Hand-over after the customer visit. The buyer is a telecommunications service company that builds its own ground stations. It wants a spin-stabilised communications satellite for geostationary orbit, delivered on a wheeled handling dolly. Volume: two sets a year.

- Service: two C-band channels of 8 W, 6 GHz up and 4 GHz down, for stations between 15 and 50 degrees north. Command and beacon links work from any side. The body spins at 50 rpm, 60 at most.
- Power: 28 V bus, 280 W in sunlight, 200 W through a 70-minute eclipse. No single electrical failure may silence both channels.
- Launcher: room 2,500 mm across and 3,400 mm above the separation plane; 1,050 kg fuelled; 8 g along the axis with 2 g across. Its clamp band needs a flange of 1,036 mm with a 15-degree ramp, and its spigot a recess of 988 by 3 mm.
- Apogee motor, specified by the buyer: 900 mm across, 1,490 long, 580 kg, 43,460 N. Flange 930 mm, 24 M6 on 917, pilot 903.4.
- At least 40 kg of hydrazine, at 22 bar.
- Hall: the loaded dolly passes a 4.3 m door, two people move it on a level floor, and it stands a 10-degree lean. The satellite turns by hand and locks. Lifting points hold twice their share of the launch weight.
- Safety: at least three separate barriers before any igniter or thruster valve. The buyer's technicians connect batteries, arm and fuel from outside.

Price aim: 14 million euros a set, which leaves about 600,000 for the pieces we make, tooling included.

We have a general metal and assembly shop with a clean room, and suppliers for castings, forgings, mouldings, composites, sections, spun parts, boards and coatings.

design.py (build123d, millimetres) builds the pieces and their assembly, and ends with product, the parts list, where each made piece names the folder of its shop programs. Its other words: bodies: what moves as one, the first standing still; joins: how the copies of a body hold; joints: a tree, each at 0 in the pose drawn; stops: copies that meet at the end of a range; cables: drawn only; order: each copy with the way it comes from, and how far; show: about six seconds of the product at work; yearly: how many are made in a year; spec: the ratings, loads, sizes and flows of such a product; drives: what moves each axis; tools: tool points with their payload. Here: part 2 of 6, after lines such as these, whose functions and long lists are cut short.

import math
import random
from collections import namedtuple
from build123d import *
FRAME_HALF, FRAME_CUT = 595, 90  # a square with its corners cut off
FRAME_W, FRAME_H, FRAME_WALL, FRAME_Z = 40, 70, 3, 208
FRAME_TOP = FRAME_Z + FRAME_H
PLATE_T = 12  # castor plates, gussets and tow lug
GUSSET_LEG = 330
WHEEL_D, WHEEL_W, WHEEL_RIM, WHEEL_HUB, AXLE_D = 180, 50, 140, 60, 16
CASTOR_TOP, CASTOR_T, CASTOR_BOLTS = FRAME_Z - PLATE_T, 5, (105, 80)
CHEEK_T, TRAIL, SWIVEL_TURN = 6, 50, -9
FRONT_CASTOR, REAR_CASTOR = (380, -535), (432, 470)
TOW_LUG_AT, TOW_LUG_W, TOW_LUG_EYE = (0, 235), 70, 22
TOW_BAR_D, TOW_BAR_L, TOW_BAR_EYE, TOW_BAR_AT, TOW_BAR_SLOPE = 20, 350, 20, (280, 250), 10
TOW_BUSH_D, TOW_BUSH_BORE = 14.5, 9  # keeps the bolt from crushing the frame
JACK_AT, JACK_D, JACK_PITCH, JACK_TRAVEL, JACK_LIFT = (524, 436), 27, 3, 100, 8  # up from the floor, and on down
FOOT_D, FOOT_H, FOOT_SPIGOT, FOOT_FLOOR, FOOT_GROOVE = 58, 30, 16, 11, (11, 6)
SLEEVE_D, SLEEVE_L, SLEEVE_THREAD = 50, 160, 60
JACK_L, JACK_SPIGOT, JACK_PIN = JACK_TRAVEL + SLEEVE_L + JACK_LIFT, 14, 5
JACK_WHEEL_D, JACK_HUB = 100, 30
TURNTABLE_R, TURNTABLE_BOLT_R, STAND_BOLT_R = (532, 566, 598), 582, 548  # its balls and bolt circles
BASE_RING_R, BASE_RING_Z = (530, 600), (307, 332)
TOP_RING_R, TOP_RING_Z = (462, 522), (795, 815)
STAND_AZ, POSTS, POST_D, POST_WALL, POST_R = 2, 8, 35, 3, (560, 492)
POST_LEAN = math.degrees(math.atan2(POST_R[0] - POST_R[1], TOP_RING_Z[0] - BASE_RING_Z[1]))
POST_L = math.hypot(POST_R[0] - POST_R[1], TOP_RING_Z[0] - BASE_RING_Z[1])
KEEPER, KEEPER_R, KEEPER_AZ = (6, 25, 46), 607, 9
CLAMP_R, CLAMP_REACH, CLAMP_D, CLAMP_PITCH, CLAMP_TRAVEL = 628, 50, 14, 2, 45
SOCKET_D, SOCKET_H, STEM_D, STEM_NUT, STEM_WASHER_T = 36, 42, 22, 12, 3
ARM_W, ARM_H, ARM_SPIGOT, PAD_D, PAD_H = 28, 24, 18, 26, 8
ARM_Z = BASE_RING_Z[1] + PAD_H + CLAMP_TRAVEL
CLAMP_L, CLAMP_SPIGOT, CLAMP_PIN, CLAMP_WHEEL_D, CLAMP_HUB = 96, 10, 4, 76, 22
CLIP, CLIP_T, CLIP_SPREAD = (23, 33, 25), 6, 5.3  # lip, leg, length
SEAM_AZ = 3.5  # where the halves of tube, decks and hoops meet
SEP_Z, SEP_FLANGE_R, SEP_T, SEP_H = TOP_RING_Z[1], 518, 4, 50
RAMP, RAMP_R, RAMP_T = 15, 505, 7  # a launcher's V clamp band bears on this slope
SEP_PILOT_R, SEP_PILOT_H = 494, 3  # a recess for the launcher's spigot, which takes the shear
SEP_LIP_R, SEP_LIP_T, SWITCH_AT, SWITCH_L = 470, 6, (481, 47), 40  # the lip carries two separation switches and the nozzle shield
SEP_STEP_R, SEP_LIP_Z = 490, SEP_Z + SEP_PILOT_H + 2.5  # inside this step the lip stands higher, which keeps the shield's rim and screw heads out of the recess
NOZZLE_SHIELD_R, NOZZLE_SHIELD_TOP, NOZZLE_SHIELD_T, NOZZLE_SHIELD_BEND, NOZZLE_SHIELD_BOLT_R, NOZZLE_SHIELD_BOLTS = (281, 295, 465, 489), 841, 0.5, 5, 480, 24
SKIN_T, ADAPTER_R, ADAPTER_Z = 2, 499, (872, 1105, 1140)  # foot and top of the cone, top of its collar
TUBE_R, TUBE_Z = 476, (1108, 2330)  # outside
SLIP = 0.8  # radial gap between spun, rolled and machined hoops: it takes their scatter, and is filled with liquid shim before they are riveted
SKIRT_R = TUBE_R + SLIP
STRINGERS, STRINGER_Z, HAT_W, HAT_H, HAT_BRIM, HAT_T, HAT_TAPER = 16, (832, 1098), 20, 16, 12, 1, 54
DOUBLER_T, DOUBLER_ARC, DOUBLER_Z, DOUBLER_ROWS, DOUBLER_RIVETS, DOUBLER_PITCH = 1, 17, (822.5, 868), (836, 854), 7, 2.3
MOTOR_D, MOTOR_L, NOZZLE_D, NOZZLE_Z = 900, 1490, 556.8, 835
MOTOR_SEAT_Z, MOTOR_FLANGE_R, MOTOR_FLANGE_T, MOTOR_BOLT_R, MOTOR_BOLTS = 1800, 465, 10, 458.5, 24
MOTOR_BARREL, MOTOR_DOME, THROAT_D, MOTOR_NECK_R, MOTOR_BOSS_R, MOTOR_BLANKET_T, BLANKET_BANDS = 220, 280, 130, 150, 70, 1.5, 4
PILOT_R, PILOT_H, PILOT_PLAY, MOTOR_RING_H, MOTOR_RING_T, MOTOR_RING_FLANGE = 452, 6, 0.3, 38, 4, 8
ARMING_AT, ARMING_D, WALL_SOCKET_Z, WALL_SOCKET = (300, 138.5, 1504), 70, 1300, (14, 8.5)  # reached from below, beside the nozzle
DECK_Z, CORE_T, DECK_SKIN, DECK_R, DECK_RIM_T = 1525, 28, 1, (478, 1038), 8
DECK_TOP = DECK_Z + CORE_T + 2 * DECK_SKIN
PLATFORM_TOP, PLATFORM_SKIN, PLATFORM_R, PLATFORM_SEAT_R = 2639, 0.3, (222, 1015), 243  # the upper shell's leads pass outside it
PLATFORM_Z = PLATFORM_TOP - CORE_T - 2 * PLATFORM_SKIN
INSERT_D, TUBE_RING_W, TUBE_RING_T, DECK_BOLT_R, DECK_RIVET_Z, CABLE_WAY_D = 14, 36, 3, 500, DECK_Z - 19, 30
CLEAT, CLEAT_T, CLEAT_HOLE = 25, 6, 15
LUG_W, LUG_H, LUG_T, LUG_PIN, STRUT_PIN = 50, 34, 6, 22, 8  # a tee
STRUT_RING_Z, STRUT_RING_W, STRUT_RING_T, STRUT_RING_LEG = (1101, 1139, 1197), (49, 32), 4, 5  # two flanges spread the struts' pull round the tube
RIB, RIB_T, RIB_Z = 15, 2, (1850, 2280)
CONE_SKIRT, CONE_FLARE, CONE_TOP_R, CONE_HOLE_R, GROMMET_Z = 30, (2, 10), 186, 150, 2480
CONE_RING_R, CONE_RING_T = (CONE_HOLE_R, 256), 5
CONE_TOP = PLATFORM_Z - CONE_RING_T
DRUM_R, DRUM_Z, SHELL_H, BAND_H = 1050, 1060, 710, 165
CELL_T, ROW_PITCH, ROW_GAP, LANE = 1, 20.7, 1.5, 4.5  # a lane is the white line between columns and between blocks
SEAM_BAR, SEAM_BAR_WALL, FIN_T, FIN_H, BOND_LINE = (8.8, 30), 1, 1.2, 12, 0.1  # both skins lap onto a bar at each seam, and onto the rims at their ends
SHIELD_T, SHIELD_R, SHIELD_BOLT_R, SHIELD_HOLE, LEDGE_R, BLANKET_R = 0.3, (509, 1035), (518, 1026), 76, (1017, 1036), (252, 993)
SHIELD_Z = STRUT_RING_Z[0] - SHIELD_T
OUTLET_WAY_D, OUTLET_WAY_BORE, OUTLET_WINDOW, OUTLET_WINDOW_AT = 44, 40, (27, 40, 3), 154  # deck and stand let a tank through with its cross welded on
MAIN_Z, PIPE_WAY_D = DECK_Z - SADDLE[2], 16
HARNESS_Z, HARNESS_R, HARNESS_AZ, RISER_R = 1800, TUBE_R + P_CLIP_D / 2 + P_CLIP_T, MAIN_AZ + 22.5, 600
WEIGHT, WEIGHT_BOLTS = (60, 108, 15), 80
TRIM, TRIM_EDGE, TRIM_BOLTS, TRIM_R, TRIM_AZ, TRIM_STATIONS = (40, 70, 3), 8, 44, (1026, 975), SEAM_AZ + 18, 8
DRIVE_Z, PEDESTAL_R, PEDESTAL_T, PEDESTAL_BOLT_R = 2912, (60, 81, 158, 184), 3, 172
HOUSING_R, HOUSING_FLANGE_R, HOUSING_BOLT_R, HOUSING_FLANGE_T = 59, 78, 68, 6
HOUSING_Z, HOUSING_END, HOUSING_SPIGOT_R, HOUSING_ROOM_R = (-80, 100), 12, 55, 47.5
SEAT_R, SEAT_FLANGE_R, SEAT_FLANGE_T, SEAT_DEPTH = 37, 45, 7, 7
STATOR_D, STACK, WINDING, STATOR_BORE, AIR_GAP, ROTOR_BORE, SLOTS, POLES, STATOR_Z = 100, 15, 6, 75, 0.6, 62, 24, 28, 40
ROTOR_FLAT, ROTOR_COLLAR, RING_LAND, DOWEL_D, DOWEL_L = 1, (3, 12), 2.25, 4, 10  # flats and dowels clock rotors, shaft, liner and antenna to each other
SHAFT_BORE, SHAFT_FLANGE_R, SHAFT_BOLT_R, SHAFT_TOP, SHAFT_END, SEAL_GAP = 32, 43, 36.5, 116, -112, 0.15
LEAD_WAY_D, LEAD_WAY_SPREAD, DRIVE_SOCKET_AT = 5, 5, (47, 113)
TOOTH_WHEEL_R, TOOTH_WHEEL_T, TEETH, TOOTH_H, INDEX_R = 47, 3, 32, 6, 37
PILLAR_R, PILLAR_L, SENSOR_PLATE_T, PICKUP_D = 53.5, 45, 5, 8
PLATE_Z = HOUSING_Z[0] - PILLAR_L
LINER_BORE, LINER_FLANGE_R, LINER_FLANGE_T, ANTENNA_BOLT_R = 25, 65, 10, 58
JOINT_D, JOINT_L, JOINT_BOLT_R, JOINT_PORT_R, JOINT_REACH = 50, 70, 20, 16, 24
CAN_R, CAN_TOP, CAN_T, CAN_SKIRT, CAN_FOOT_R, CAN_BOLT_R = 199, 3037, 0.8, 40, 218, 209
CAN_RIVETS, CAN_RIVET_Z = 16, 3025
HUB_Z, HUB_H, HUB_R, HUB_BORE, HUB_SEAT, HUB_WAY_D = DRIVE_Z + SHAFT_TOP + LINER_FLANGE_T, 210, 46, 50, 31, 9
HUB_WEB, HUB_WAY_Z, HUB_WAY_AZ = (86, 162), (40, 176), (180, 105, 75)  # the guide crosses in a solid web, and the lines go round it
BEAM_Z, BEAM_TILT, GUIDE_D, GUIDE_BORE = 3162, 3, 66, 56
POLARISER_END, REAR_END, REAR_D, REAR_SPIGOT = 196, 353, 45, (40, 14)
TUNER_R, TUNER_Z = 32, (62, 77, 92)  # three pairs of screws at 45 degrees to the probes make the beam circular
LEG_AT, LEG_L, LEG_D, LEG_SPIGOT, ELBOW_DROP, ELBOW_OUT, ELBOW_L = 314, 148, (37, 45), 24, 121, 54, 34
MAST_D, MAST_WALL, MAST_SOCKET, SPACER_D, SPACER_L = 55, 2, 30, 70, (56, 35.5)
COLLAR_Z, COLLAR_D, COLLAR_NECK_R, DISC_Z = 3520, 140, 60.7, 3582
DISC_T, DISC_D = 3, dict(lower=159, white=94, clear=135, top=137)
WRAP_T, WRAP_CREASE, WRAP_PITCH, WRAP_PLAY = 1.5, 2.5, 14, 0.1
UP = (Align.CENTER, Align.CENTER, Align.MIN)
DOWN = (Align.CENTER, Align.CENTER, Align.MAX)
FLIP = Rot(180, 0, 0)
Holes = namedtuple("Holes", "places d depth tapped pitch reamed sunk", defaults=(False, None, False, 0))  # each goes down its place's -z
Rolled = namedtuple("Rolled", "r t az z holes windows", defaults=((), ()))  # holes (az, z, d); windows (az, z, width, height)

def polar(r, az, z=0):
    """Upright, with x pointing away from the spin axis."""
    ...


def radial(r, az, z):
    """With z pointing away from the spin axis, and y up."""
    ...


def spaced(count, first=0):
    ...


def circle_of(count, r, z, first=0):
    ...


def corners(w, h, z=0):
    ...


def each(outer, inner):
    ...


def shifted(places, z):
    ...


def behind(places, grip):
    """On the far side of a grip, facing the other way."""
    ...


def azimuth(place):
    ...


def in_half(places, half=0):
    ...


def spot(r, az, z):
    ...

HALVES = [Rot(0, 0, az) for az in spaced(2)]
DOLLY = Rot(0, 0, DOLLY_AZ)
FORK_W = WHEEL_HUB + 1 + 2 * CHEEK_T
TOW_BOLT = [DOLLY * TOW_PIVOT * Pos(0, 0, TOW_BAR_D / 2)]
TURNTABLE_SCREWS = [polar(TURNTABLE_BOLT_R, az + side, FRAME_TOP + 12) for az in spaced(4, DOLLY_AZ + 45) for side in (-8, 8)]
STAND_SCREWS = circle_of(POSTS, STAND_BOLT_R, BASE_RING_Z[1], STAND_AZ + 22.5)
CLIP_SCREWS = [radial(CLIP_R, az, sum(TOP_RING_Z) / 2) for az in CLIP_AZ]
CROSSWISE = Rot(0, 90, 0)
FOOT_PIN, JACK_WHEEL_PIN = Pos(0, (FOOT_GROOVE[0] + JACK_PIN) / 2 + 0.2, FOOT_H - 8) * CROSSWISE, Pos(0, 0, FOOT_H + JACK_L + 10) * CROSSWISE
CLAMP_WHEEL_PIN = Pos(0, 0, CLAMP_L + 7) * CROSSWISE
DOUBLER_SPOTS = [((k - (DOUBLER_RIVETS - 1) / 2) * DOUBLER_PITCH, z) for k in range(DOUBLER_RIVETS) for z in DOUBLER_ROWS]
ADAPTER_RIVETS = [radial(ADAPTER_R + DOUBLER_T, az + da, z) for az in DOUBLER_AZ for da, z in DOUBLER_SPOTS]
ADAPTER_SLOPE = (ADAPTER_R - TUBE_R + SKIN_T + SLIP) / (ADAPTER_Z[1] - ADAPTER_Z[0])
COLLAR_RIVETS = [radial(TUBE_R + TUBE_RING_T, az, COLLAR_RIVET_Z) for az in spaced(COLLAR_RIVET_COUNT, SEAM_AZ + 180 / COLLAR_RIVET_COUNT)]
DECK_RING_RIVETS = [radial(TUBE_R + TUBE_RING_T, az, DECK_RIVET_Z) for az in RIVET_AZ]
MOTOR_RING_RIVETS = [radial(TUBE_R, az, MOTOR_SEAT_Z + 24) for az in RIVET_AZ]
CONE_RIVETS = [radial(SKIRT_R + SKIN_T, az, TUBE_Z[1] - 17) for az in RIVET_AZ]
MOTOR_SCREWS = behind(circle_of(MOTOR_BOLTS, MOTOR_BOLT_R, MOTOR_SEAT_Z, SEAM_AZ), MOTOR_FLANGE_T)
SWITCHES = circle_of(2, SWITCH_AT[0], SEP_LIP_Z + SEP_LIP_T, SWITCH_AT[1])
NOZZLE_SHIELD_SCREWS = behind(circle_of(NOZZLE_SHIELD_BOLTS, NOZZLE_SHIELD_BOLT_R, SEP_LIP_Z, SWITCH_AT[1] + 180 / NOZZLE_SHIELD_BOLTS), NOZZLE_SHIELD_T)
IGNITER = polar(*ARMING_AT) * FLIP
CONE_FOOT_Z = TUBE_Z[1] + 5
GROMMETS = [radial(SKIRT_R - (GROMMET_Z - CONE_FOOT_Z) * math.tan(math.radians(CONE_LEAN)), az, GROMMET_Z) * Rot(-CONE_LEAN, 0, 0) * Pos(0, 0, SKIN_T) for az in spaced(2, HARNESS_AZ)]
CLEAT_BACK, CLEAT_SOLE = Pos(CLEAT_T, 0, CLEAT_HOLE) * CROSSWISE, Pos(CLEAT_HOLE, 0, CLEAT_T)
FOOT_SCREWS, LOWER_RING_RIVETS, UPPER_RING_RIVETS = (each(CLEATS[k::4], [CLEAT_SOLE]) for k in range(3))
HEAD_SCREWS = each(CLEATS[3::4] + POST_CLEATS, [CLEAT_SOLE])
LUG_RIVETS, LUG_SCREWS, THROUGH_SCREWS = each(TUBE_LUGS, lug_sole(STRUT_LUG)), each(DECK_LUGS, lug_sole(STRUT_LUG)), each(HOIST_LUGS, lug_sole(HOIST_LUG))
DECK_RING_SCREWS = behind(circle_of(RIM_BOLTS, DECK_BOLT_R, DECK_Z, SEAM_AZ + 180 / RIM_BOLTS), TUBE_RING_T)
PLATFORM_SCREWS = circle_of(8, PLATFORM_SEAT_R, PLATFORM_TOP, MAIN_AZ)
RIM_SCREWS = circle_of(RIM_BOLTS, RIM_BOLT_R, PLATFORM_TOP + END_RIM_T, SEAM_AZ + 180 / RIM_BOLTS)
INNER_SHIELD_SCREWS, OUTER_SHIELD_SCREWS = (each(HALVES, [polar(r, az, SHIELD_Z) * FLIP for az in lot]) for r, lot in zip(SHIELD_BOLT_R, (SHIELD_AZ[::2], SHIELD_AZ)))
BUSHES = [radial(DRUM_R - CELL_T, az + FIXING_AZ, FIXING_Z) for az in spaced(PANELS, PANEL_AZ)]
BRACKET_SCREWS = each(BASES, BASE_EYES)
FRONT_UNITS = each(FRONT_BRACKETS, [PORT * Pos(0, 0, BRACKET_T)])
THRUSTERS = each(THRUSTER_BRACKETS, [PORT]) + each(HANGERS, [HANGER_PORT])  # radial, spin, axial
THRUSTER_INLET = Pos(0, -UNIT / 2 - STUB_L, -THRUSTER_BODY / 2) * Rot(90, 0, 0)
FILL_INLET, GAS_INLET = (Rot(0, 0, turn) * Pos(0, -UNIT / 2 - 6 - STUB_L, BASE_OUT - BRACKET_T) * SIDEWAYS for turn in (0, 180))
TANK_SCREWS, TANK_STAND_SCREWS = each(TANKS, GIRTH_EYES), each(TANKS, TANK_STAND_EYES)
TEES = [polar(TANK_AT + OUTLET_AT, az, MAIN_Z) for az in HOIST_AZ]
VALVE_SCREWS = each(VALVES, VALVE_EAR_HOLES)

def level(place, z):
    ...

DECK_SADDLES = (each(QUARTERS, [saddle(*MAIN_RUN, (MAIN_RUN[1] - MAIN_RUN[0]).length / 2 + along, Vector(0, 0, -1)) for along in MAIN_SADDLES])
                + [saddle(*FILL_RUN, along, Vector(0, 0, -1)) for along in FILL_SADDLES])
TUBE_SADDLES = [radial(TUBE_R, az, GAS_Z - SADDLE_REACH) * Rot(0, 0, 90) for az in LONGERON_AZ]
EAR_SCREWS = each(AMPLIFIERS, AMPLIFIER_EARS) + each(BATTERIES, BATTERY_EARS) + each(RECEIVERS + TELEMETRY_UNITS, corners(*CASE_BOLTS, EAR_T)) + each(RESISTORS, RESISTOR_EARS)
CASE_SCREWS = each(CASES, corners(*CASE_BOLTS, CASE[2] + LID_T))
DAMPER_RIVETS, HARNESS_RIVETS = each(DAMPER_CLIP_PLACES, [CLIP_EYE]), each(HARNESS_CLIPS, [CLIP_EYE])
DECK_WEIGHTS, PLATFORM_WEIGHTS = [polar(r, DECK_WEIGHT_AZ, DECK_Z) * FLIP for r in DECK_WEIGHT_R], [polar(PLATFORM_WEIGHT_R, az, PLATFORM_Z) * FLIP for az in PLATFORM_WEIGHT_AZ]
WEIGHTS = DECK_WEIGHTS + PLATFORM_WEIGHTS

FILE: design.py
WEIGHT_EYES = [Pos(0, y * WEIGHT_BOLTS / 2, WEIGHT[2]) for y in (-1, 1)]
WEIGHT_SCREWS = each(WEIGHTS, WEIGHT_EYES)
AFT_TRIMS, FORWARD_TRIMS = behind(circle_of(TRIM_STATIONS, TRIM_R[0], SHIELD_Z, TRIM_AZ), 0), circle_of(TRIM_STATIONS, TRIM_R[1], PLATFORM_TOP, TRIM_AZ)
TRIM_EYES = [Pos(0, y * TRIM_BOLTS / 2, TRIM[2]) for y in (-1, 1)]
AFT_TRIM_SCREWS, FORWARD_TRIM_SCREWS = each(AFT_TRIMS, TRIM_EYES), each(FORWARD_TRIMS, TRIM_EYES)

DECK_INSERTS = [Pos(level(p, DECK_Z + DECK_SKIN)) for p in DECK_RING_SCREWS + LUG_SCREWS + FOOT_SCREWS + TANK_STAND_SCREWS + EAR_SCREWS + CASE_SCREWS
                + BRACKET_SCREWS + VALVE_SCREWS + DECK_SADDLES + each(DECK_WEIGHTS, WEIGHT_EYES)]
PLATFORM_INSERTS = [Pos(level(p, PLATFORM_Z + PLATFORM_SKIN)) for p in HEAD_SCREWS + RIM_SCREWS + FORWARD_TRIM_SCREWS + each(HALVES, each(PLATFORM_WEIGHTS, WEIGHT_EYES))]
DECK_SLEEVES, PLATFORM_SLEEVES = [Pos(level(p, DECK_Z + DECK_SKIN)) for p in THROUGH_SCREWS], [Pos(level(p, PLATFORM_Z + PLATFORM_SKIN)) for p in PLATFORM_SCREWS]
OUTLET_WAYS, PIPE_WAYS = ([Pos(level(p, DECK_Z)) * FLIP for p in lot] for lot in (TEES, each(THRUSTERS[:4], [THRUSTER_INLET]) + [FRONT_UNITS[3] * FILL_INLET]))
CABLE_WAYS = circle_of(4, RISER_R, DECK_TOP, HARNESS_AZ)

DRIVE = Pos(0, 0, DRIVE_Z)
SEATS = [Pos(0, 0, HOUSING_Z[1]), Pos(0, 0, HOUSING_Z[0]) * FLIP]
BEARINGS = each([DRIVE], shifted(SEATS, -SEAT_DEPTH))
STATOR = DRIVE * Pos(0, 0, STATOR_Z) * FLIP
HOUSING_SCREWS = circle_of(4, HOUSING_BOLT_R, 2 * HOUSING_FLANGE_T, 0)
DRIVE_BOLTS = circle_of(8, HOUSING_BOLT_R, 2 * HOUSING_FLANGE_T, 22.5)
DRIVE_SOCKETS = behind(circle_of(2, DRIVE_SOCKET_AT[0], PLATE_Z, DRIVE_SOCKET_AT[1]), SENSOR_PLATE_T)
LEAD_WAYS = [polar(PILLAR_R, azimuth(socket) + side * LEAD_WAY_SPREAD, HOUSING_Z[0]) * FLIP for socket in DRIVE_SOCKETS for side in (-1, 1)]
PILLARS = behind(circle_of(4, PILLAR_R, HOUSING_Z[0], 0), 0)
PICKUPS = [polar(r, az, PLATE_Z - SENSOR_PLATE_T) * FLIP for r, az in ((INDEX_R, HARNESS_AZ), (INDEX_R, HARNESS_AZ + 180), (TOOTH_WHEEL_R - TOOTH_H / 2, HARNESS_AZ + 90))]
JOINT_SCREWS = circle_of(4, JOINT_BOLT_R, PLATE_Z, 0)
LINER_SCREWS = circle_of(6, SHAFT_BOLT_R, SHAFT_TOP + LINER_FLANGE_T, 0)
ANTENNA_SCREWS = circle_of(4, ANTENNA_BOLT_R, 6, 45)
DOWELS = [polar(SHAFT_BOLT_R, 30, SHAFT_TOP), polar(ANTENNA_BOLT_R, 0, SHAFT_TOP + LINER_FLANGE_T)]  # each where two flanges meet
ROTOR_TOP = STATOR_Z + 2
ROTOR_SET_SCREW, JOINT_SET_SCREW = radial(ROTOR_BORE / 2 + ROTOR_COLLAR[0], 0, ROTOR_TOP + ROTOR_COLLAR[1] / 2), radial(SHAFT_BORE / 2, 315, SHAFT_END - 5)
PURGE_PORT = radial(HOUSING_SPIGOT_R, 0, ROTOR_SET_SCREW.position.Z)  # it lets a key in to the rotor's set screw, and a screw shuts it
PEDESTAL_BOLTS = circle_of(16, PEDESTAL_BOLT_R, PLATFORM_Z + PEDESTAL_T, SEAM_AZ)
CAN_BOLTS = circle_of(8, CAN_BOLT_R, PLATFORM_Z + 3, SEAM_AZ)
LID_RIVETS = [radial(CAN_R, az, CAN_RIVET_Z) for az in spaced(CAN_RIVETS)]

HUB = Pos(0, 0, HUB_Z)
BEAM = Pos(0, 0, BEAM_Z) * Rot(0, 90 - BEAM_TILT, 0)  # z along the horn, x down
REAR = BEAM * FLIP
LEG = REAR * Pos(REAR_D / 2, 0, LEG_AT) * CROSSWISE  # z down the leg, x toward the hub
ELBOW = Pos(LEG_D[1] / 2, 0, ELBOW_DROP) * CROSSWISE
HUB_WAYS = [radial(51, az, HUB_WAY_Z[0]) for az in HUB_WAY_AZ] + [radial(40, HUB_WAY_AZ[2], HUB_WAY_Z[1])]  # three lines leave the hub, and the mast's comes in again
SEND_PROBE = radial(45, 0, 111)  # from below, a quarter wave before the polariser's step
TUNERS = [radial(TUNER_R, az, z) for az in spaced(2, 45) for z in TUNER_Z]
FILTER_SEAT = Pos(ELBOW_L, 0, ELBOW_OUT - LEG_D[1] / 2) * CROSSWISE
SPACER_Z = [DISC_Z + DISC_T * (k + 1) + sum((SPACER_L[0], SPACER_L[0], SPACER_L[1], SPACER_L[1])[:k]) for k in range(5)]


# ======== Sketches and features that many pieces share

def section(points, plane=Plane.XZ):
    """A polygon; a third number at a corner is its chamfer."""
    outline = []
    for before, (x, y, *cut), after in zip(points[-1:] + points[:-1], points, points[1:] + points[:1]):
        here = Vector(x, y)
        outline += [here + (Vector(*p[:2]) - here).normalized() * cut[0] for p in (before, after)] if cut else [here]
    with BuildSketch(plane) as sketch:
        Polygon(*outline, align=None)
    return sketch.sketch


def meridian(az):
    return Plane.XZ.rotated((0, 0, az))


def oblong(across, high):
    return [(across[0], high[0]), (across[1], high[0]), (across[1], high[1]), (across[0], high[1])]


def wall(line, t, bend, side=Side.LEFT):
    """The section of a sheet that lies t to one side of a line with rounded corners."""
    with BuildLine() as face:
        FilletPolyline(*line, radius=bend)
    with BuildSketch(Plane.XZ) as sketch:
        add(Face(face.wire().offset_2d(t, side=side, closed=True)))
    return sketch.sketch


def drill(*table):
    for holes in table:
        with Locations(*shifted(holes.places, 1)):
            Cylinder(holes.d / 2, holes.depth + 1, align=DOWN, mode=Mode.SUBTRACT)
        if holes.sunk:
            with Locations(*holes.places):
                Cone(0, holes.sunk / 2, holes.sunk / 2, align=DOWN, mode=Mode.SUBTRACT)


def across(place, d, width):
    """A hole right through a round piece, at a place on its axis."""
    return Holes([place * Pos(0, 0, width / 2)], d, width + 1)


def turned(profile, *holes):
    with BuildPart() as piece:
        revolve(section(profile), Axis.Z)
        drill(*holes)
    return piece.part


def hoop(profile, *holes, arc=360, az=SEAM_AZ):
    with BuildPart() as piece:
        revolve(section(profile, meridian(az)), Axis.Z, arc)
        drill(*holes)
    return piece.part


def spun(line, t, bend, *holes, side=Side.LEFT):
    with BuildPart() as piece:
        revolve(wall(line, t, bend, side), Axis.Z)
        drill(*holes)
    return piece.part


def rolled(sheet):
    with BuildPart() as piece:
        revolve(section(oblong((sheet.r, sheet.r + sheet.t), sheet.z), meridian(sheet.az[0])), Axis.Z, sheet.az[1] - sheet.az[0])
        for d in sorted({hole[2] for hole in sheet.holes}):
            drill(Holes([radial(sheet.r + sheet.t, az, z) for az, z, size in sheet.holes if size == d], d, sheet.t + 3))
        for az, z, width, height in sheet.windows:
            half = math.degrees(width / 2 / sheet.r)
            revolve(section(oblong((sheet.r - 1, sheet.r + sheet.t + 1), (z - height / 2, z + height / 2)), meridian(az - half)), Axis.Z, 2 * half, mode=Mode.SUBTRACT)
    return piece.part


def tube(d, wall_t, length, *holes):
    with BuildPart() as piece:
        with BuildSketch():
            Circle(d / 2)
            Circle(d / 2 - wall_t, mode=Mode.SUBTRACT)
        extrude(amount=length)
        drill(*holes)
    return piece.part


def angle_bar(w, h, t, length, *holes):
    """Its corner lies along y, with the legs toward +x and +z."""
    with BuildPart() as piece:
        extrude(section([(0, 0), (w, 0), (w, t), (t, t), (t, h), (0, h)]), length / 2, both=True)
        drill(*holes)
    return piece.part


def disc(d, bore, t, *holes):
    with BuildPart() as piece:
        with BuildSketch():
            Circle(d / 2)
            if bore:
                Circle(bore / 2, mode=Mode.SUBTRACT)
        extrude(amount=t)
        drill(*holes)
    return piece.part


def half_ring(radii, z, t, *holes, half=0):
    """A flat half annulus, with those of the holes that fall in it."""
    holes = [h._replace(places=[Pos(level(p, z + t)) for p in in_half(h.places, half)]) for h in holes]
    return hoop(oblong(radii, (z, z + t)), *(h for h in holes if h.places), arc=180, az=SEAM_AZ + 180 * half)


# ======== Standard parts

CAP_HEADS = {3: (5.5, 2.5), 4: (7, 3), 5: (8.5, 4), 6: (10, 5), 8: (13, 6)}  # ISO 4762: head, key
BUTTON_HEADS = {3: (5.7, 1.65, 2), 5: (9.5, 2.75, 3), 6: (10.5, 3.3, 4)}  # ISO 7380: head, height, key
SUNK_HEADS = {6: (13.44, 4)}  # ISO 10642: head, key
HEXAGONS = {4: (7, 2.8, 3.2), 5: (8, 3.5, 4.7), 6: (10, 4, 5.2), 8: (13, 5.3, 6.8), 10: (16, 6.4, 8.4), 12: (18, 7.5, 10.8), 16: (24, 10, 14.8)}  # ISO 4017, 7040: flats, head, nut
CLINCH_NUTS = {5: (6.4, 8.7)}  # shank, body


def hexagon(flats, z=0):
    with BuildSketch(Plane.XY.offset(z)) as sketch:
        RegularPolygon(flats / 2, 6, major_radius=False)
    return sketch.sketch


def make_cap_screw(d, length):
    head, key = CAP_HEADS[d]
    with BuildPart() as screw:
        revolve(section([(0, -length), (d / 2, -length, d / 10), (d / 2, 0), (head / 2, 0), (head / 2, d, d / 10), (0, d)]), Axis.Z)
        extrude(hexagon(key, d), -0.55 * d, mode=Mode.SUBTRACT)
    return screw.part


def make_button_screw(d, length):
    head, high, key = BUTTON_HEADS[d]
    with BuildPart() as screw:
        revolve(section([(0, -length), (d / 2, -length), (d / 2, 0), (head / 2, 0), (0.45 * head, 0.4 * high), (0.65 * key, high), (0, high)]), Axis.Z)
        extrude(hexagon(key, high), -0.6 * high, mode=Mode.SUBTRACT)
    return screw.part


def make_sunk_screw(d, length):
    head, key = SUNK_HEADS[d]
    with BuildPart() as screw:
        revolve(section([(0, -length), (d / 2, -length, d / 10), (d / 2, (d - head) / 2), (head / 2, 0), (0, 0)]), Axis.Z)
        extrude(hexagon(key), -0.4 * d, mode=Mode.SUBTRACT)
    return screw.part


def make_hexagon_bolt(d, length):
    with BuildPart() as bolt:
        extrude(hexagon(HEXAGONS[d][0]), HEXAGONS[d][1])
        Cylinder(d / 2, length, align=DOWN)
    return bolt.part


def make_nut(d):
    """ISO 7040, self-locking."""
    with BuildPart() as nut:
        extrude(hexagon(HEXAGONS[d][0]), HEXAGONS[d][2])
        Cylinder(0.47 * HEXAGONS[d][0], HEXAGONS[d][2] + 0.3 * d, align=UP)
        Cylinder(d / 2, 4 * d, mode=Mode.SUBTRACT)
    return nut.part


def make_clinch_nut(d):
    shank, body = (size / 2 for size in CLINCH_NUTS[d])
    return turned([(d / 2, -0.9), (shank, -0.9), (shank, 0), (body, 0), (body, 2), (d / 2, 2)])


def make_set_screw(d, length):
    with BuildPart() as screw:
        revolve(section([(0, -length), (d / 2, -length, d / 8), (d / 2, 0), (0, 0)]), Axis.Z)
        extrude(hexagon(d / 2), -d / 2, mode=Mode.SUBTRACT)
    return screw.part


def make_rivet(d, grip):
    head = [(0.875 * d, 0), (0.55 * d, 0.45 * d), (0, 0.6 * d)]
    return turned([(d / 2, -grip), (d / 2, 0), *head, *[(r, -grip - z) for r, z in reversed(head)]])


def make_spring_pin(d, length):
    return turned(oblong((0.3 * d, d / 2), (-length / 2, length / 2)))


def make_dowel():
    return turned([(0, 0), (DOWEL_D / 2, 0, 0.4), (DOWEL_D / 2, DOWEL_L, 0.4), (0, DOWEL_L)])


def make_stem_washer():
    return disc(37, 13, STEM_WASHER_T)


# ======== Dolly

def frame_length(corner):
    """From mitre to mitre, along the middle of the box section."""
    return (FRAME_CUT * math.sqrt(2) if corner else 2 * (FRAME_HALF - FRAME_CUT)) - FRAME_W * math.tan(math.pi / 8)


def frame_member(length, *holes):
    with BuildPart() as member:
        with BuildSketch(Plane.YZ):
            RectangleRounded(FRAME_W, FRAME_H, FRAME_WALL + 1)
            RectangleRounded(FRAME_W - 2 * FRAME_WALL, FRAME_H - 2 * FRAME_WALL, 1, mode=Mode.SUBTRACT)
        extrude(amount=length / 2 + FRAME_W, both=True)
        for end in (-1, 1):
            split(bisect_by=Plane((end * length / 2, 0, 0), z_dir=(end, -math.tan(math.pi / 8), 0)), keep=Keep.BOTTOM)
        drill(*holes)
    return member.part


FRAME_MID = FRAME_Z + FRAME_H / 2
FRAME_SIDES = [DOLLY * Rot(0, 0, az) * Pos(0, FRAME_HALF - FRAME_W / 2, FRAME_MID) for az in spaced(4, 180)]  # the front one first
FRAME_CORNERS = [DOLLY * Rot(0, 0, az) * Pos(0, (2 * FRAME_HALF - FRAME_CUT) / math.sqrt(2) - FRAME_W / 2, FRAME_MID) for az in spaced(4, 225)]
FRAME_FRONT_HOLE = Holes([FRAME_SIDES[0].inverse() * TOW_BOLT[0] * Pos(0, 0, -TOW_BAR_D)], TOW_BUSH_D, FRAME_W + 1)


def make_frame_front():
    return frame_member(frame_length(False), FRAME_FRONT_HOLE)


def make_frame_side():
    return frame_member(frame_length(False))


def make_frame_corner():
    return frame_member(frame_length(True))


def corner_plate(outline, cut_holes, tapped):
    with BuildPart() as plate:
        with BuildSketch():
            Polygon(*outline, align=None)
            for at, d in cut_holes:
                with Locations(at):
                    Circle(d / 2, mode=Mode.SUBTRACT)
        extrude(amount=PLATE_T / 2, both=True)
        drill(tapped)
    return plate.part


PLATE_EDGE, GUSSET_EDGE = FRAME_HALF - 5, FRAME_HALF - FRAME_W
GUSSET_CUT = FRAME_CUT - FRAME_W * (2 - math.sqrt(2))
FRONT_PLATE_HOLES = Holes(each([Pos(*FRONT_CASTOR)], corners(*CASTOR_BOLTS, PLATE_T / 2)), 10, PLATE_T, True)
REAR_PLATE_HOLES = Holes(each([Pos(*REAR_CASTOR)], corners(*CASTOR_BOLTS[::-1], PLATE_T / 2)), 10, PLATE_T, True)
GUSSET_HOLES = Holes([Pos(level(DOLLY.inverse() * p, PLATE_T / 2)) for p in TURNTABLE_SCREWS[:2]], 8, PLATE_T, True)


def make_front_castor_plate():
    edge, cut = PLATE_EDGE, PLATE_EDGE - FRAME_CUT
    outline = [(300, -edge), (cut, -edge), (edge, -cut), (edge, -390), (490, -390), (460, -470), (300, -470)]
    return corner_plate(outline, [((JACK_AT[0], -JACK_AT[1]), SLEEVE_D + 0.4)], FRONT_PLATE_HOLES)


def make_rear_castor_plate():
    edge, cut = PLATE_EDGE, PLATE_EDGE - FRAME_CUT
    outline = [(360, 385), (edge, 385), (edge, cut), (cut, edge), (360, edge)]
    return corner_plate(outline, [(JACK_AT, SLEEVE_D + 0.4)], REAR_PLATE_HOLES)


def make_gusset(clamp_az):
    edge, cut, toe = GUSSET_EDGE, GUSSET_EDGE - GUSSET_CUT, GUSSET_EDGE - GUSSET_LEG
    outline = [(edge - 15, toe), (edge, toe), (edge, cut), (cut, edge), (toe, edge), (toe, edge - 15)]
    return corner_plate(outline, [(JACK_AT, SLEEVE_D + 0.4), (spot(CLAMP_R, clamp_az % 180, 0), STEM_D + 0.6)], GUSSET_HOLES)


def make_tow_lug():
    with BuildPart() as lug:
        with BuildSketch():
            Rectangle(TOW_LUG_W, 52, align=(Align.CENTER, Align.MAX))
            fillet(vertices().group_by(Axis.Y)[0], 30)
            with Locations((0, -26)):
                Circle(TOW_LUG_EYE / 2, mode=Mode.SUBTRACT)
        extrude(amount=PLATE_T / 2, both=True)
    return lug.part


TOW_BAR_HOLE = across(Pos(0, 0, TOW_BAR_EYE) * CROSSWISE, 8.5, TOW_BAR_D)


def make_tow_bar():
    return turned([(0, 0), (TOW_BAR_D / 2, 0, 2), (TOW_BAR_D / 2, TOW_BAR_L, 2), (0, TOW_BAR_L)], TOW_BAR_HOLE)


def make_tow_bush():
    r = TOW_BUSH_D / 2 - 0.1
    return turned([(TOW_BUSH_BORE / 2, 0), (r, 0, 0.5), (r, FRAME_W, 0.5), (TOW_BUSH_BORE / 2, FRAME_W)])


def castor_plate(size):
    with BuildSketch(Plane.XY.offset(CASTOR_TOP)) as sketch:
        RectangleRounded(size[0] + 32, size[1] + 28, 12)
        with GridLocations(*size, 2, 2):
            Circle(5.5, mode=Mode.SUBTRACT)
    return sketch.sketch


def cheeks(trail, top):
    """The two sides of a castor's fork, with the axle's hole."""
    with BuildSketch(*(Plane.YZ.offset(x * (FORK_W - CHEEK_T) / 2) for x in (-1, 1))) as sketch:
        Polygon((trail - 19, WHEEL_D / 2 - 6), (trail + 20, WHEEL_D / 2), (34, top), (-34, top), align=None)
        with Locations((trail, WHEEL_D / 2)):
            Circle(21)
            Circle(AXLE_D / 2 + 0.1, mode=Mode.SUBTRACT)
    return sketch.sketch


def make_swivel_plate():
    with BuildPart() as plate:
        extrude(castor_plate(CASTOR_BOLTS), -CASTOR_T)
        with Locations((0, 0, CASTOR_TOP - CASTOR_T)):
            Cylinder(40, 2.9, align=DOWN)  # ball race
            Cylinder(12, 7, align=DOWN)  # kingpin
    return plate.part


def make_swivel_fork():
    top = CASTOR_TOP - CASTOR_T - 3
    with BuildPart() as fork:
        with Locations((0, 0, top)):
            Box(FORK_W, 68, 5, align=DOWN)
            Cylinder(44, 5, align=DOWN)
            Cylinder(12.1, 5, align=DOWN, mode=Mode.SUBTRACT)
        extrude(cheeks(TRAIL, top - 5), CHEEK_T / 2, both=True)
    return fork.part


def make_fixed_castor():
    with BuildPart() as fork:
        extrude(castor_plate(CASTOR_BOLTS[::-1]), -CASTOR_T)
        extrude(cheeks(0, CASTOR_TOP - CASTOR_T), CHEEK_T / 2, both=True)
    return fork.part


def make_wheel_centre():
    side = [(AXLE_D / 2 + 0.1, WHEEL_HUB / 2), (26, WHEEL_HUB / 2), (29, 4), (WHEEL_RIM / 2 - 9, 4), (WHEEL_RIM / 2 - 6, WHEEL_W / 2), (WHEEL_RIM / 2, WHEEL_W / 2)]
    with BuildPart() as centre:
        revolve(section(side + [(r, -z) for r, z in reversed(side)]), Axis.Z)
        with PolarLocations(45, 6):
            Box(40, 6, 0.7 * WHEEL_W)
    return centre.part


def make_wheel_tread():
    with BuildPart() as tread:
        Cylinder(WHEEL_D / 2, WHEEL_W)
        fillet(tread.edges().filter_by(GeomType.CIRCLE), 9)
        Cylinder(WHEEL_RIM / 2, WHEEL_W, mode=Mode.SUBTRACT)
    return tread.part


def make_jack_sleeve():
    """Threaded at its lower end, away from the weld."""
    clear = JACK_D / 2 + 0.5
    return turned([(JACK_D / 2, 0), (SLEEVE_D / 2, 0, 1), (SLEEVE_D / 2, SLEEVE_L, 1), (clear, SLEEVE_L), (clear, SLEEVE_THREAD), (JACK_D / 2, SLEEVE_THREAD)])


JACK_SCREW_HOLE, JACK_FOOT_HOLE = across(JACK_WHEEL_PIN, JACK_PIN, JACK_SPIGOT), across(FOOT_PIN, JACK_PIN, 34)
JACK_THREAD_Z = FOOT_H + 1, FOOT_H + JACK_TRAVEL + SLEEVE_THREAD + JACK_LIFT + 2 * JACK_PITCH
FOOT_GROOVE_Z = [FOOT_PIN.position.Z + side * FOOT_GROOVE[1] / 2 for side in (-1, 1)]


def make_jack_screw():
    """Its tip turns on the floor of the foot, which hangs on it by a pin in a groove."""
    low, neck, high, top = FOOT_SPIGOT / 2 - 0.1, FOOT_GROOVE[0] / 2, JACK_SPIGOT / 2 - 0.03, FOOT_H + JACK_L
    tip = [(0, FOOT_FLOOR), (low, FOOT_FLOOR, 3), (low, FOOT_GROOVE_Z[0]), (neck, FOOT_GROOVE_Z[0]), (neck, FOOT_GROOVE_Z[1]), (low, FOOT_GROOVE_Z[1]), (low, JACK_THREAD_Z[0])]
    return turned(tip + [(JACK_D / 2, JACK_THREAD_Z[0], 2), (JACK_D / 2, top, 1), (high, top), (high, top + JACK_HUB, 0.5), (0, top + JACK_HUB)], JACK_SCREW_HOLE)

def make_jack_foot():
    return turned([(0, 0), (FOOT_D / 2, 0, 1), (FOOT_D / 2, 17, 3), (17, 17), (17, FOOT_H, 1), (FOOT_SPIGOT / 2, FOOT_H, 0.5), (FOOT_SPIGOT / 2, FOOT_FLOOR), (0, FOOT_FLOOR)], JACK_FOOT_HOLE)


def make_handwheel(d, hub, bore, pin, pin_z):
    grip, high = 0.07 * d, 0.82 * hub
    with BuildPart() as wheel:
        revolve(section([(bore / 2, 0, 0.5), (hub / 2, 0), (hub / 2, hub, 2), (bore / 2, hub)]), Axis.Z)
        with Locations((0, 0, high)):
            Torus(d / 2 - grip, grip)
        with Locations(*circle_of(3, (d / 2 - grip + hub / 2 - 2) / 2, high, 30)):
            Box(d / 2 - grip - hub / 2 + 2, 1.3 * grip, 0.8 * grip)
        drill(across(Pos(0, 0, pin_z) * CROSSWISE, pin, hub))
    return wheel.part


def make_clamp_socket():
    return turned([(STEM_D / 2, 0, 0.5), (SOCKET_D / 2, 0, 0.5), (SOCKET_D / 2, SOCKET_H, 2), (STEM_D / 2, SOCKET_H, 0.5)])


STEM_L, ARM_RISE = SOCKET_H + PLATE_T + 0.3, ARM_Z - FRAME_TOP - SOCKET_H


def make_clamp_post():
    stem, nut, spigot = STEM_D / 2 - 0.12, STEM_NUT / 2, ARM_SPIGOT / 2 - 0.05
    return turned([(0, -STEM_L - 20), (nut, -STEM_L - 20, 1), (nut, -STEM_L - 3.15), (nut - 1.3, -STEM_L - 3.15), (nut - 1.3, -STEM_L), (stem, -STEM_L, 0.5), (stem, 0),
                   (PAD_D / 2, 0, 0.5), (PAD_D / 2, ARM_RISE, 0.5), (spigot, ARM_RISE), (spigot, ARM_RISE + ARM_H, 1), (0, ARM_RISE + ARM_H)])


def make_clamp_arm():
    with BuildPart() as arm:
        with BuildSketch():
            with Locations((-CLAMP_REACH / 2, 0)):
                SlotCenterToCenter(CLAMP_REACH, ARM_W)
            Circle(ARM_SPIGOT / 2, mode=Mode.SUBTRACT)
            with Locations((-CLAMP_REACH, 0)):
                Circle(CLAMP_D / 2, mode=Mode.SUBTRACT)
        extrude(amount=ARM_H)
        chamfer(arm.edges().filter_by(GeomType.CIRCLE).group_by(SortBy.RADIUS)[1], 0.5)
    return arm.part


CLAMP_SCREW_HOLE = across(CLAMP_WHEEL_PIN, CLAMP_PIN, CLAMP_SPIGOT)


def make_clamp_screw():
    r, spigot = CLAMP_D / 2, CLAMP_SPIGOT / 2 - 0.03
    return turned([(0, 0), (PAD_D / 2, 0, 1), (PAD_D / 2, PAD_H, 1), (r - 1.5, PAD_H), (r - 1.5, PAD_H + 4), (r, PAD_H + 4), (r, CLAMP_L, 1.2),
                   (spigot, CLAMP_L), (spigot, CLAMP_L + CLAMP_HUB, 0.5), (0, CLAMP_L + CLAMP_HUB)], CLAMP_SCREW_HOLE)


def race(r):
    return [(r, FRAME_TOP + 9), (r + 4, FRAME_TOP + 13), (r, FRAME_TOP + 17)]


def make_turntable_outer_ring():
    _, parting, outside = TURNTABLE_R
    return hoop([(parting, FRAME_TOP), *race(parting), (parting, FRAME_TOP + 21), (outside, FRAME_TOP + 21), (outside, FRAME_TOP)],
                Holes(TURNTABLE_SCREWS, 9, 13), Holes(shifted(TURNTABLE_SCREWS, 9), 14, 9))


def make_turntable_inner_ring():
    inside, parting = TURNTABLE_R[0], TURNTABLE_R[1] - 0.2
    return hoop([(inside, FRAME_TOP + 6), (parting, FRAME_TOP + 6), *race(parting), (parting, BASE_RING_Z[0]), (inside, BASE_RING_Z[0])], Holes(STAND_SCREWS, 8, 45))


BASE_RING_HOLES = Holes(STAND_SCREWS, 9, BASE_RING_Z[1] - BASE_RING_Z[0] + 1)
TOP_RING_HOLES = Holes(shifted(CLIP_SCREWS, -CLIP_T), 6, 15, True)
POST_VENT = across(Pos(0, 0, 40) * CROSSWISE * FLIP, 3, POST_D)._replace(depth=POST_WALL + 2)  # lets the weld's gas out


def make_base_ring():
    return hoop(oblong(BASE_RING_R, BASE_RING_Z), BASE_RING_HOLES)


def make_top_ring():
    return hoop(oblong(TOP_RING_R, TOP_RING_Z), TOP_RING_HOLES)


def make_post():
    with BuildPart() as post:
        with BuildSketch(Plane.XY.offset(-POST_D)):
            Circle(POST_D / 2)
            Circle(POST_D / 2 - POST_WALL, mode=Mode.SUBTRACT)
        extrude(amount=POST_L + 2 * POST_D)
        for z, keep in ((0, Keep.TOP), (POST_L, Keep.BOTTOM)):
            split(bisect_by=Plane((0, 0, z), z_dir=(math.tan(math.radians(POST_LEAN)), 0, 1)), keep=keep)
        drill(POST_VENT)
    return post.part


def make_keeper():
    with BuildPart() as keeper:
        Box(*KEEPER, align=UP)
    return keeper.part


RAMP_FALL = math.tan(math.radians(RAMP))
CLIP_SECTION = [(0, 0), (CLIP[0], 0), (CLIP[0], CLIP_T), (CLIP_T, CLIP_T + (CLIP[0] - CLIP_T) * RAMP_FALL), (CLIP_T, CLIP[1]), (0, CLIP[1])]  # its lip lies on the flange's ramp
CLIP_HOLE = Holes([Pos(0, 0, SEP_Z + RAMP_T + CLIP_T - CLIP_SCREWS[0].position.Z) * Rot(0, -90, 0)], 6.6, CLIP_T + 1, sunk=SUNK_HEADS[6][0])


def make_flange_clip():
    with BuildPart() as clip:
        extrude(section(CLIP_SECTION), CLIP[2] / 2, both=True)
        drill(CLIP_HOLE)
    return clip.part


# ======== Adapter, central tube and what stands on them

SEP_R = ADAPTER_R - SKIN_T
SEP_WALL_R = SEP_R - SLIP - SEP_T, SEP_R - SLIP
SEP_RING = [(SEP_LIP_R, SEP_LIP_Z), (SEP_STEP_R, SEP_LIP_Z), (SEP_STEP_R, SEP_Z + SEP_PILOT_H), (SEP_PILOT_R, SEP_Z + SEP_PILOT_H), (SEP_PILOT_R, SEP_Z), (SEP_FLANGE_R, SEP_Z), (SEP_FLANGE_R, SEP_Z + RAMP_T - (SEP_FLANGE_R - RAMP_R) * RAMP_FALL),
            (RAMP_R, SEP_Z + RAMP_T), (SEP_WALL_R[1], SEP_Z + RAMP_T), (SEP_WALL_R[1], SEP_Z + SEP_H), (SEP_WALL_R[0], SEP_Z + SEP_H), (SEP_WALL_R[0], SEP_LIP_Z + SEP_LIP_T), (SEP_LIP_R, SEP_LIP_Z + SEP_LIP_T)]
SEP_RING_HOLES = (Holes(shifted(ADAPTER_RIVETS, -DOUBLER_T - SKIN_T - SLIP), 3.1, SEP_T + 1), Holes(SWITCHES, 12, SEP_LIP_T + 1, True, 1),
                  Holes(shifted(NOZZLE_SHIELD_SCREWS, -NOZZLE_SHIELD_T), 3, SEP_LIP_T + 1, True))
NOZZLE_SHIELD = list(zip(NOZZLE_SHIELD_R, [NOZZLE_SHIELD_TOP] * 2 + [SEP_LIP_Z - NOZZLE_SHIELD_T] * 2))
NOZZLE_SHIELD_HOLES = Holes(NOZZLE_SHIELD_SCREWS, 3.6, NOZZLE_SHIELD_T + 1), Holes(shifted(SWITCHES, -SEP_LIP_T), 8, NOZZLE_SHIELD_T + 1)
COLLAR_R = TUBE_R - 2 * SKIN_T - SLIP
ADAPTER = [(COLLAR_R - 5, ADAPTER_Z[2] - SKIN_T), (COLLAR_R, ADAPTER_Z[2] - SKIN_T), (COLLAR_R, ADAPTER_Z[1]), (SEP_R, ADAPTER_Z[0]), (SEP_R, SEP_Z + RAMP_T)]
ADAPTER_HOLES = Holes(shifted(ADAPTER_RIVETS, -DOUBLER_T), 3.1, SKIN_T + 1), Holes(shifted(COLLAR_RIVETS, -TUBE_RING_T - SKIN_T - SLIP), 6.1, SKIN_T + 1)
DOUBLER = Rolled(ADAPTER_R, DOUBLER_T, (-DOUBLER_ARC / 2, DOUBLER_ARC / 2), DOUBLER_Z, [(az, z, 3.2) for az, z in DOUBLER_SPOTS])
TUBE_HALF = Rolled(TUBE_R - SKIN_T, SKIN_T, (SEAM_AZ, SEAM_AZ + 180), TUBE_Z,
                   [(azimuth(p), p.position.Z, 6.2) for p in in_half(COLLAR_RIVETS + DECK_RING_RIVETS + MOTOR_RING_RIVETS)]
                   + [(azimuth(p), p.position.Z, 5.2) for p in in_half(CONE_RIVETS + shifted(LUG_RIVETS, -LUG_T - STRUT_RING_LEG - SKIN_T / 2) + HARNESS_RIVETS + TUBE_SADDLES)]
                   + [(HARNESS_AZ, WALL_SOCKET_Z, 16.3)])
TUBE_RING = [(TUBE_R, DECK_Z - 30), (TUBE_R + TUBE_RING_T, DECK_Z - 30), (TUBE_R + TUBE_RING_T, DECK_Z - TUBE_RING_T), (TUBE_R + TUBE_RING_W, DECK_Z - TUBE_RING_T), (TUBE_R + TUBE_RING_W, DECK_Z), (TUBE_R, DECK_Z)]
TUBE_RING_HOLES = Holes(in_half(DECK_RING_RIVETS), 6.1, TUBE_RING_T + 1), Holes(in_half(DECK_RING_SCREWS), 5.5, TUBE_RING_T + 1)
STRUT_RING = [(TUBE_R + w, z) for w, z in (
    (0, STRUT_RING_Z[0]), (STRUT_RING_W[0], STRUT_RING_Z[0]), (STRUT_RING_W[0], STRUT_RING_Z[0] + STRUT_RING_T), (TUBE_RING_T, STRUT_RING_Z[0] + STRUT_RING_T), (TUBE_RING_T, STRUT_RING_Z[1]),
    (STRUT_RING_W[1], STRUT_RING_Z[1]), (STRUT_RING_W[1], STRUT_RING_Z[1] + STRUT_RING_T), (STRUT_RING_LEG, STRUT_RING_Z[1] + STRUT_RING_T), (STRUT_RING_LEG, STRUT_RING_Z[2]), (0, STRUT_RING_Z[2]))]
STRUT_RING_HOLES = (Holes(in_half(COLLAR_RIVETS), 6.1, TUBE_RING_T + 1), Holes(in_half(shifted(LUG_RIVETS, -LUG_T)), 5.1, STRUT_RING_LEG + 1),
                    Holes(in_half(shifted(INNER_SHIELD_SCREWS, -SHIELD_T)), 3, STRUT_RING_T + 1, True))
MOTOR_RING_R = TUBE_R - SKIN_T - SLIP
MOTOR_RING = [(r, MOTOR_SEAT_Z + z) for r, z in ((PILOT_R, 0), (MOTOR_RING_R, 0), (MOTOR_RING_R, MOTOR_RING_H), (MOTOR_RING_R - MOTOR_RING_T, MOTOR_RING_H),
                                                 (MOTOR_RING_R - MOTOR_RING_T, MOTOR_RING_FLANGE), (PILOT_R, MOTOR_RING_FLANGE))]
MOTOR_RING_HOLES = Holes(shifted(MOTOR_RING_RIVETS, -SKIN_T - SLIP), 6.1, MOTOR_RING_T + 2.5), Holes(shifted(MOTOR_SCREWS, -MOTOR_FLANGE_T), 6, MOTOR_RING_FLANGE + 1, True)
SUPPORT_CONE = [(CONE_HOLE_R, CONE_TOP - SKIN_T), (CONE_TOP_R, CONE_TOP - SKIN_T), (SKIRT_R, CONE_FOOT_Z), (SKIRT_R, TUBE_Z[1] - CONE_SKIRT), (SKIRT_R + CONE_FLARE[0], TUBE_Z[1] - CONE_SKIRT - CONE_FLARE[1])]
SUPPORT_CONE_HOLES = Holes(CONE_RIVETS, 5.1, SKIN_T + 1), Holes(GROMMETS, 25, SKIN_T + 2), Holes(shifted(PEDESTAL_BOLTS, -PEDESTAL_T - CONE_RING_T), CLINCH_NUTS[5][0], SKIN_T + 1)
CONE_RING_HOLES = tuple(Holes([Pos(level(p, CONE_RING_T)) for p in places], d, CONE_RING_T + 1, tapped)
                        for places, d, tapped in ((PEDESTAL_BOLTS, 5.5, False), (CAN_BOLTS, 4, True), (PLATFORM_SCREWS, 5, True)))
SHIMS = dict(  # inside radius, from and to, and the rivets through each
    foot=(SEP_WALL_R[1], (SEP_Z + RAMP_T, SEP_Z + SEP_H), Holes(ADAPTER_RIVETS, 3.1, 5)), collar=(COLLAR_R + SKIN_T, (TUBE_Z[0], ADAPTER_Z[2] - 3 * SKIN_T), Holes(COLLAR_RIVETS, 6.1, 7)),
    ring=(MOTOR_RING_R, (MOTOR_SEAT_Z, MOTOR_SEAT_Z + MOTOR_RING_H), Holes(MOTOR_RING_RIVETS, 6.1, 4)), skirt=(TUBE_R, (TUBE_Z[1] - CONE_SKIRT + SKIN_T, TUBE_Z[1]), Holes(CONE_RIVETS, 5.1, 4)))


def make_liquid_shim(kind):
    r, span, holes = SHIMS[kind]
    return hoop(oblong((r, r + SLIP - BOND_LINE), span), holes)


def make_nozzle_shield():
    return spun(NOZZLE_SHIELD, NOZZLE_SHIELD_T, NOZZLE_SHIELD_BEND, *NOZZLE_SHIELD_HOLES)


def make_separation_ring():
    return hoop(SEP_RING, *SEP_RING_HOLES)


def make_adapter_cone():
    return spun(ADAPTER, SKIN_T, 2 * SKIN_T, *ADAPTER_HOLES)


def make_doubler():
    return rolled(DOUBLER)


STRINGER_L = (STRINGER_Z[1] - STRINGER_Z[0]) * math.hypot(1, ADAPTER_SLOPE)
HAT_SAG, HAT_TIP = 2, 5  # the brims lean to lie on the cone; height of the tapered end


def make_stringer():
    x, brim = HAT_W / 2 - HAT_T, HAT_BRIM * math.tan(math.radians(HAT_SAG))
    half = [(x + HAT_T + HAT_BRIM, -brim), (x, 0), (x, HAT_H - HAT_T)]
    with BuildPart() as hat:
        extrude(wall([(-u, z) for u, z in half] + half[::-1], HAT_T, 2 * HAT_T), STRINGER_L, dir=(0, 1, 0))
        extrude(section([(0, HAT_TIP), (HAT_TAPER, HAT_H - 3 * HAT_T), (HAT_TAPER, HAT_H + 1), (0, HAT_H + 1)], Plane.YZ), HAT_W, both=True, mode=Mode.SUBTRACT)
    return hat.part


def make_tube_half():
    return rolled(TUBE_HALF)


def make_tube_ring():
    return hoop(TUBE_RING, *TUBE_RING_HOLES, arc=180)


def make_strut_ring():
    return hoop(STRUT_RING, *STRUT_RING_HOLES, arc=180)


def make_motor_ring():
    return hoop(MOTOR_RING, *MOTOR_RING_HOLES)


def make_tube_rib():
    return angle_bar(RIB, RIB, RIB_T, RIB_Z[1] - RIB_Z[0])


def make_support_cone():
    return spun(SUPPORT_CONE, SKIN_T, 5 * SKIN_T, *SUPPORT_CONE_HOLES)


def make_cone_ring():
    return disc(2 * CONE_RING_R[1], 2 * CONE_RING_R[0], CONE_RING_T, *CONE_RING_HOLES)


def make_separation_switch():
    """Its plunger is drawn pressed in, as the launcher or the stand holds it."""
    with BuildPart() as switch:
        extrude(hexagon(14), 4)
        Cylinder(7, SWITCH_L, align=UP)
        Cylinder(6, SEP_LIP_T - 0.5, align=DOWN)
        Cylinder(3, SEP_LIP_T + SEP_LIP_Z - SEP_Z, align=DOWN)
    return switch.part


def make_wall_socket():
    out, into = WALL_SOCKET
    return turned([(0, 9 - into), (6, 9 - into), (6, -into), (8, -into), (8, 0), (10, 0), (10, out, 0.4), (6, out), (6, out - 9), (0, out - 9)])


def make_wall_nut():
    with BuildPart() as nut:
        extrude(hexagon(20), 4)
        Cylinder(8, 4, align=UP, mode=Mode.SUBTRACT)
    return nut.part


def make_grommet():
    return turned([(9.5, -4), (12, -4), (13.3, -2.5), (13.3, -2.1), (12.5, -2.1), (12.5, 0), (15.5, 0), (15.5, 2), (9.5, 2)])


MOTOR_AFT, MOTOR_TOP = MOTOR_SEAT_Z - MOTOR_FLANGE_T, NOZZLE_Z + MOTOR_L


def motor_case():
    """Half the outline of the case with its forward boss."""
    with BuildSketch(Plane.XZ) as case:
        with Locations((0, MOTOR_AFT), (0, MOTOR_AFT + MOTOR_BARREL)):
            Ellipse(MOTOR_D / 2, MOTOR_DOME)
        with Locations((0, MOTOR_AFT)):
            Rectangle(MOTOR_D, MOTOR_BARREL, align=(Align.CENTER, Align.MIN))
            Rectangle(2 * MOTOR_BOSS_R, MOTOR_TOP - MOTOR_AFT, align=(Align.CENTER, Align.MIN))
        split(bisect_by=Plane.YZ)
    return case.sketch


def make_apogee_motor():
    root, pilot, throat, room = MOTOR_D / 2 - 20, PILOT_R - PILOT_PLAY, MOTOR_AFT - MOTOR_DOME - 70, MOTOR_AFT + MOTOR_BARREL + 150
    with BuildPart() as motor:
        revolve(motor_case(), Axis.Z)
        revolve(section([(root, MOTOR_AFT), (MOTOR_FLANGE_R, MOTOR_AFT), (MOTOR_FLANGE_R, MOTOR_SEAT_Z, 1), (pilot, MOTOR_SEAT_Z), (pilot, MOTOR_SEAT_Z + PILOT_H, 1.5),
                         (root, MOTOR_SEAT_Z + PILOT_H)]), Axis.Z)  # the flange, and the pilot that centres the thrust
        with Locations(IGNITER):
            Cylinder(ARMING_D / 2, MOTOR_AFT - ARMING_AT[2] - 150, align=DOWN)  # the safe-and-arm device
        revolve(section([(0, NOZZLE_Z), (NOZZLE_D / 2, NOZZLE_Z), (190, throat - 280), (THROAT_D / 2 + 30, throat), (MOTOR_NECK_R, throat + 60), (MOTOR_NECK_R, MOTOR_AFT), (0, MOTOR_AFT)]), Axis.Z)
        revolve(section([(0, NOZZLE_Z), (NOZZLE_D / 2 - 6, NOZZLE_Z), (180, throat - 280), (THROAT_D / 2, throat), (100, throat + 70), (100, room), (0, room)]), Axis.Z, mode=Mode.SUBTRACT)
        drill(Holes(MOTOR_SCREWS, 6.6, MOTOR_FLANGE_T + 1))
        socket_boss(IGNITER)
    return motor.part


def blanket_line(forward, over):
    """Flat-cut bands, each of which touches the dome along its middle; the last goes over the forward boss or up to the nozzle's neck."""
    r, half = MOTOR_D / 2 + over, math.radians(45 / BLANKET_BANDS)
    seams = [(r * math.cos(k * half) / math.cos(half), (MOTOR_DOME + over) * math.sin(k * half) / math.cos(half)) for k in range(1, 2 * BLANKET_BANDS - 1, 2)]
    if forward:
        return [(r, MOTOR_SEAT_Z + PILOT_H + 4), *((x, MOTOR_AFT + MOTOR_BARREL + z) for x, z in seams), (MOTOR_BOSS_R + over, MOTOR_TOP + over), (0, MOTOR_TOP + over)]
    return [(r, MOTOR_AFT - 1), *((x, MOTOR_AFT - z) for x, z in seams), (MOTOR_NECK_R + 1, MOTOR_AFT - MOTOR_DOME - over)]


def make_motor_blanket(forward):
    """It keeps the grain warm before the burn, and the spent case's heat from the tube and the despin drive."""
    with BuildPart() as blanket:
        revolve(section(blanket_line(forward, MOTOR_BLANKET_T) + blanket_line(forward, WRAP_PLAY)[::-1]), Axis.Z)
        if not forward:
            drill(Holes([IGNITER], ARMING_D + 2, MOTOR_DOME))
    return blanket.part


DECK_WAYS = Holes(OUTLET_WAYS, OUTLET_WAY_D, CORE_T + 1), Holes(PIPE_WAYS, PIPE_WAY_D, CORE_T + 1), Holes(CABLE_WAYS, CABLE_WAY_D, CORE_T + 1)


def make_deck_skin(half):
    return half_ring(DECK_R, DECK_Z, DECK_SKIN, Holes(DECK_INSERTS + DECK_SLEEVES, 5.5, 2), *DECK_WAYS, half=half)


def make_deck_core(half):
    return half_ring((DECK_R[0], DECK_R[1] - DECK_RIM_T), DECK_Z + DECK_SKIN, CORE_T, Holes(DECK_INSERTS + DECK_SLEEVES, INSERT_D + 0.2, CORE_T + 1), *DECK_WAYS, half=half)


DECK_RIM = oblong((DECK_R[1] - DECK_RIM_T, DECK_R[1]), (DECK_Z + DECK_SKIN, DECK_TOP - DECK_SKIN))
DECK_RIM_HOLES = [Holes(shifted(in_half(BUSHES, half), DECK_R[1] - DRUM_R + CELL_T), 5, DECK_RIM_T + 1, True) for half in (0, 1)]


def make_deck_rim(half):
    return hoop(DECK_RIM, DECK_RIM_HOLES[half], arc=180, az=SEAM_AZ + 180 * half)


def make_platform_skin():
    return half_ring(PLATFORM_R, PLATFORM_Z, PLATFORM_SKIN, Holes(PLATFORM_INSERTS + PLATFORM_SLEEVES, 5.5, 2))


def make_platform_core():
    return half_ring(PLATFORM_R, PLATFORM_Z + PLATFORM_SKIN, CORE_T, Holes(PLATFORM_INSERTS + PLATFORM_SLEEVES, INSERT_D + 0.2, CORE_T + 1))


def make_deck_bush():
    r = CABLE_WAY_D / 2 - 0.15
    return turned([(r - 2, DECK_Z - DECK_TOP - 1), (r, DECK_Z - DECK_TOP - 1, 0.5), (r, 0), (r + 3, 0), (r + 3, 1.5), (r - 2, 1.5, 0.8)])


def make_pipe_bush(bore, hole):
    r = hole / 2 - 0.1
    return turned([(bore / 2 + 0.05, 1 + DECK_Z - DECK_TOP), (r, 1 + DECK_Z - DECK_TOP, 0.5), (r, 0), (r + 2, 0), (r + 2, 1.5), (bore / 2 + 0.05, 1.5, 0.5)])


def make_insert(bore):
    return turned([(bore / 2, 0), (INSERT_D / 2, 0, 0.4), (INSERT_D / 2, CORE_T, 0.4), (bore / 2, CORE_T)])


LUG_SIDE = [(LUG_W / 2, 0), (LUG_W / 2, LUG_T), (LUG_T / 2, LUG_T), (LUG_T / 2, LUG_H)]
LUG = LUG_SIDE + [(-y, z) for y, z in reversed(LUG_SIDE)]
CLEAT_BORES = Holes([CLEAT_BACK, CLEAT_SOLE], 5.2, CLEAT_T + 1)
LONGERON_FOOT = Pos(0, 0, DECK_TOP) * Rot(0, 0, 90)  # the channel's back faces outward
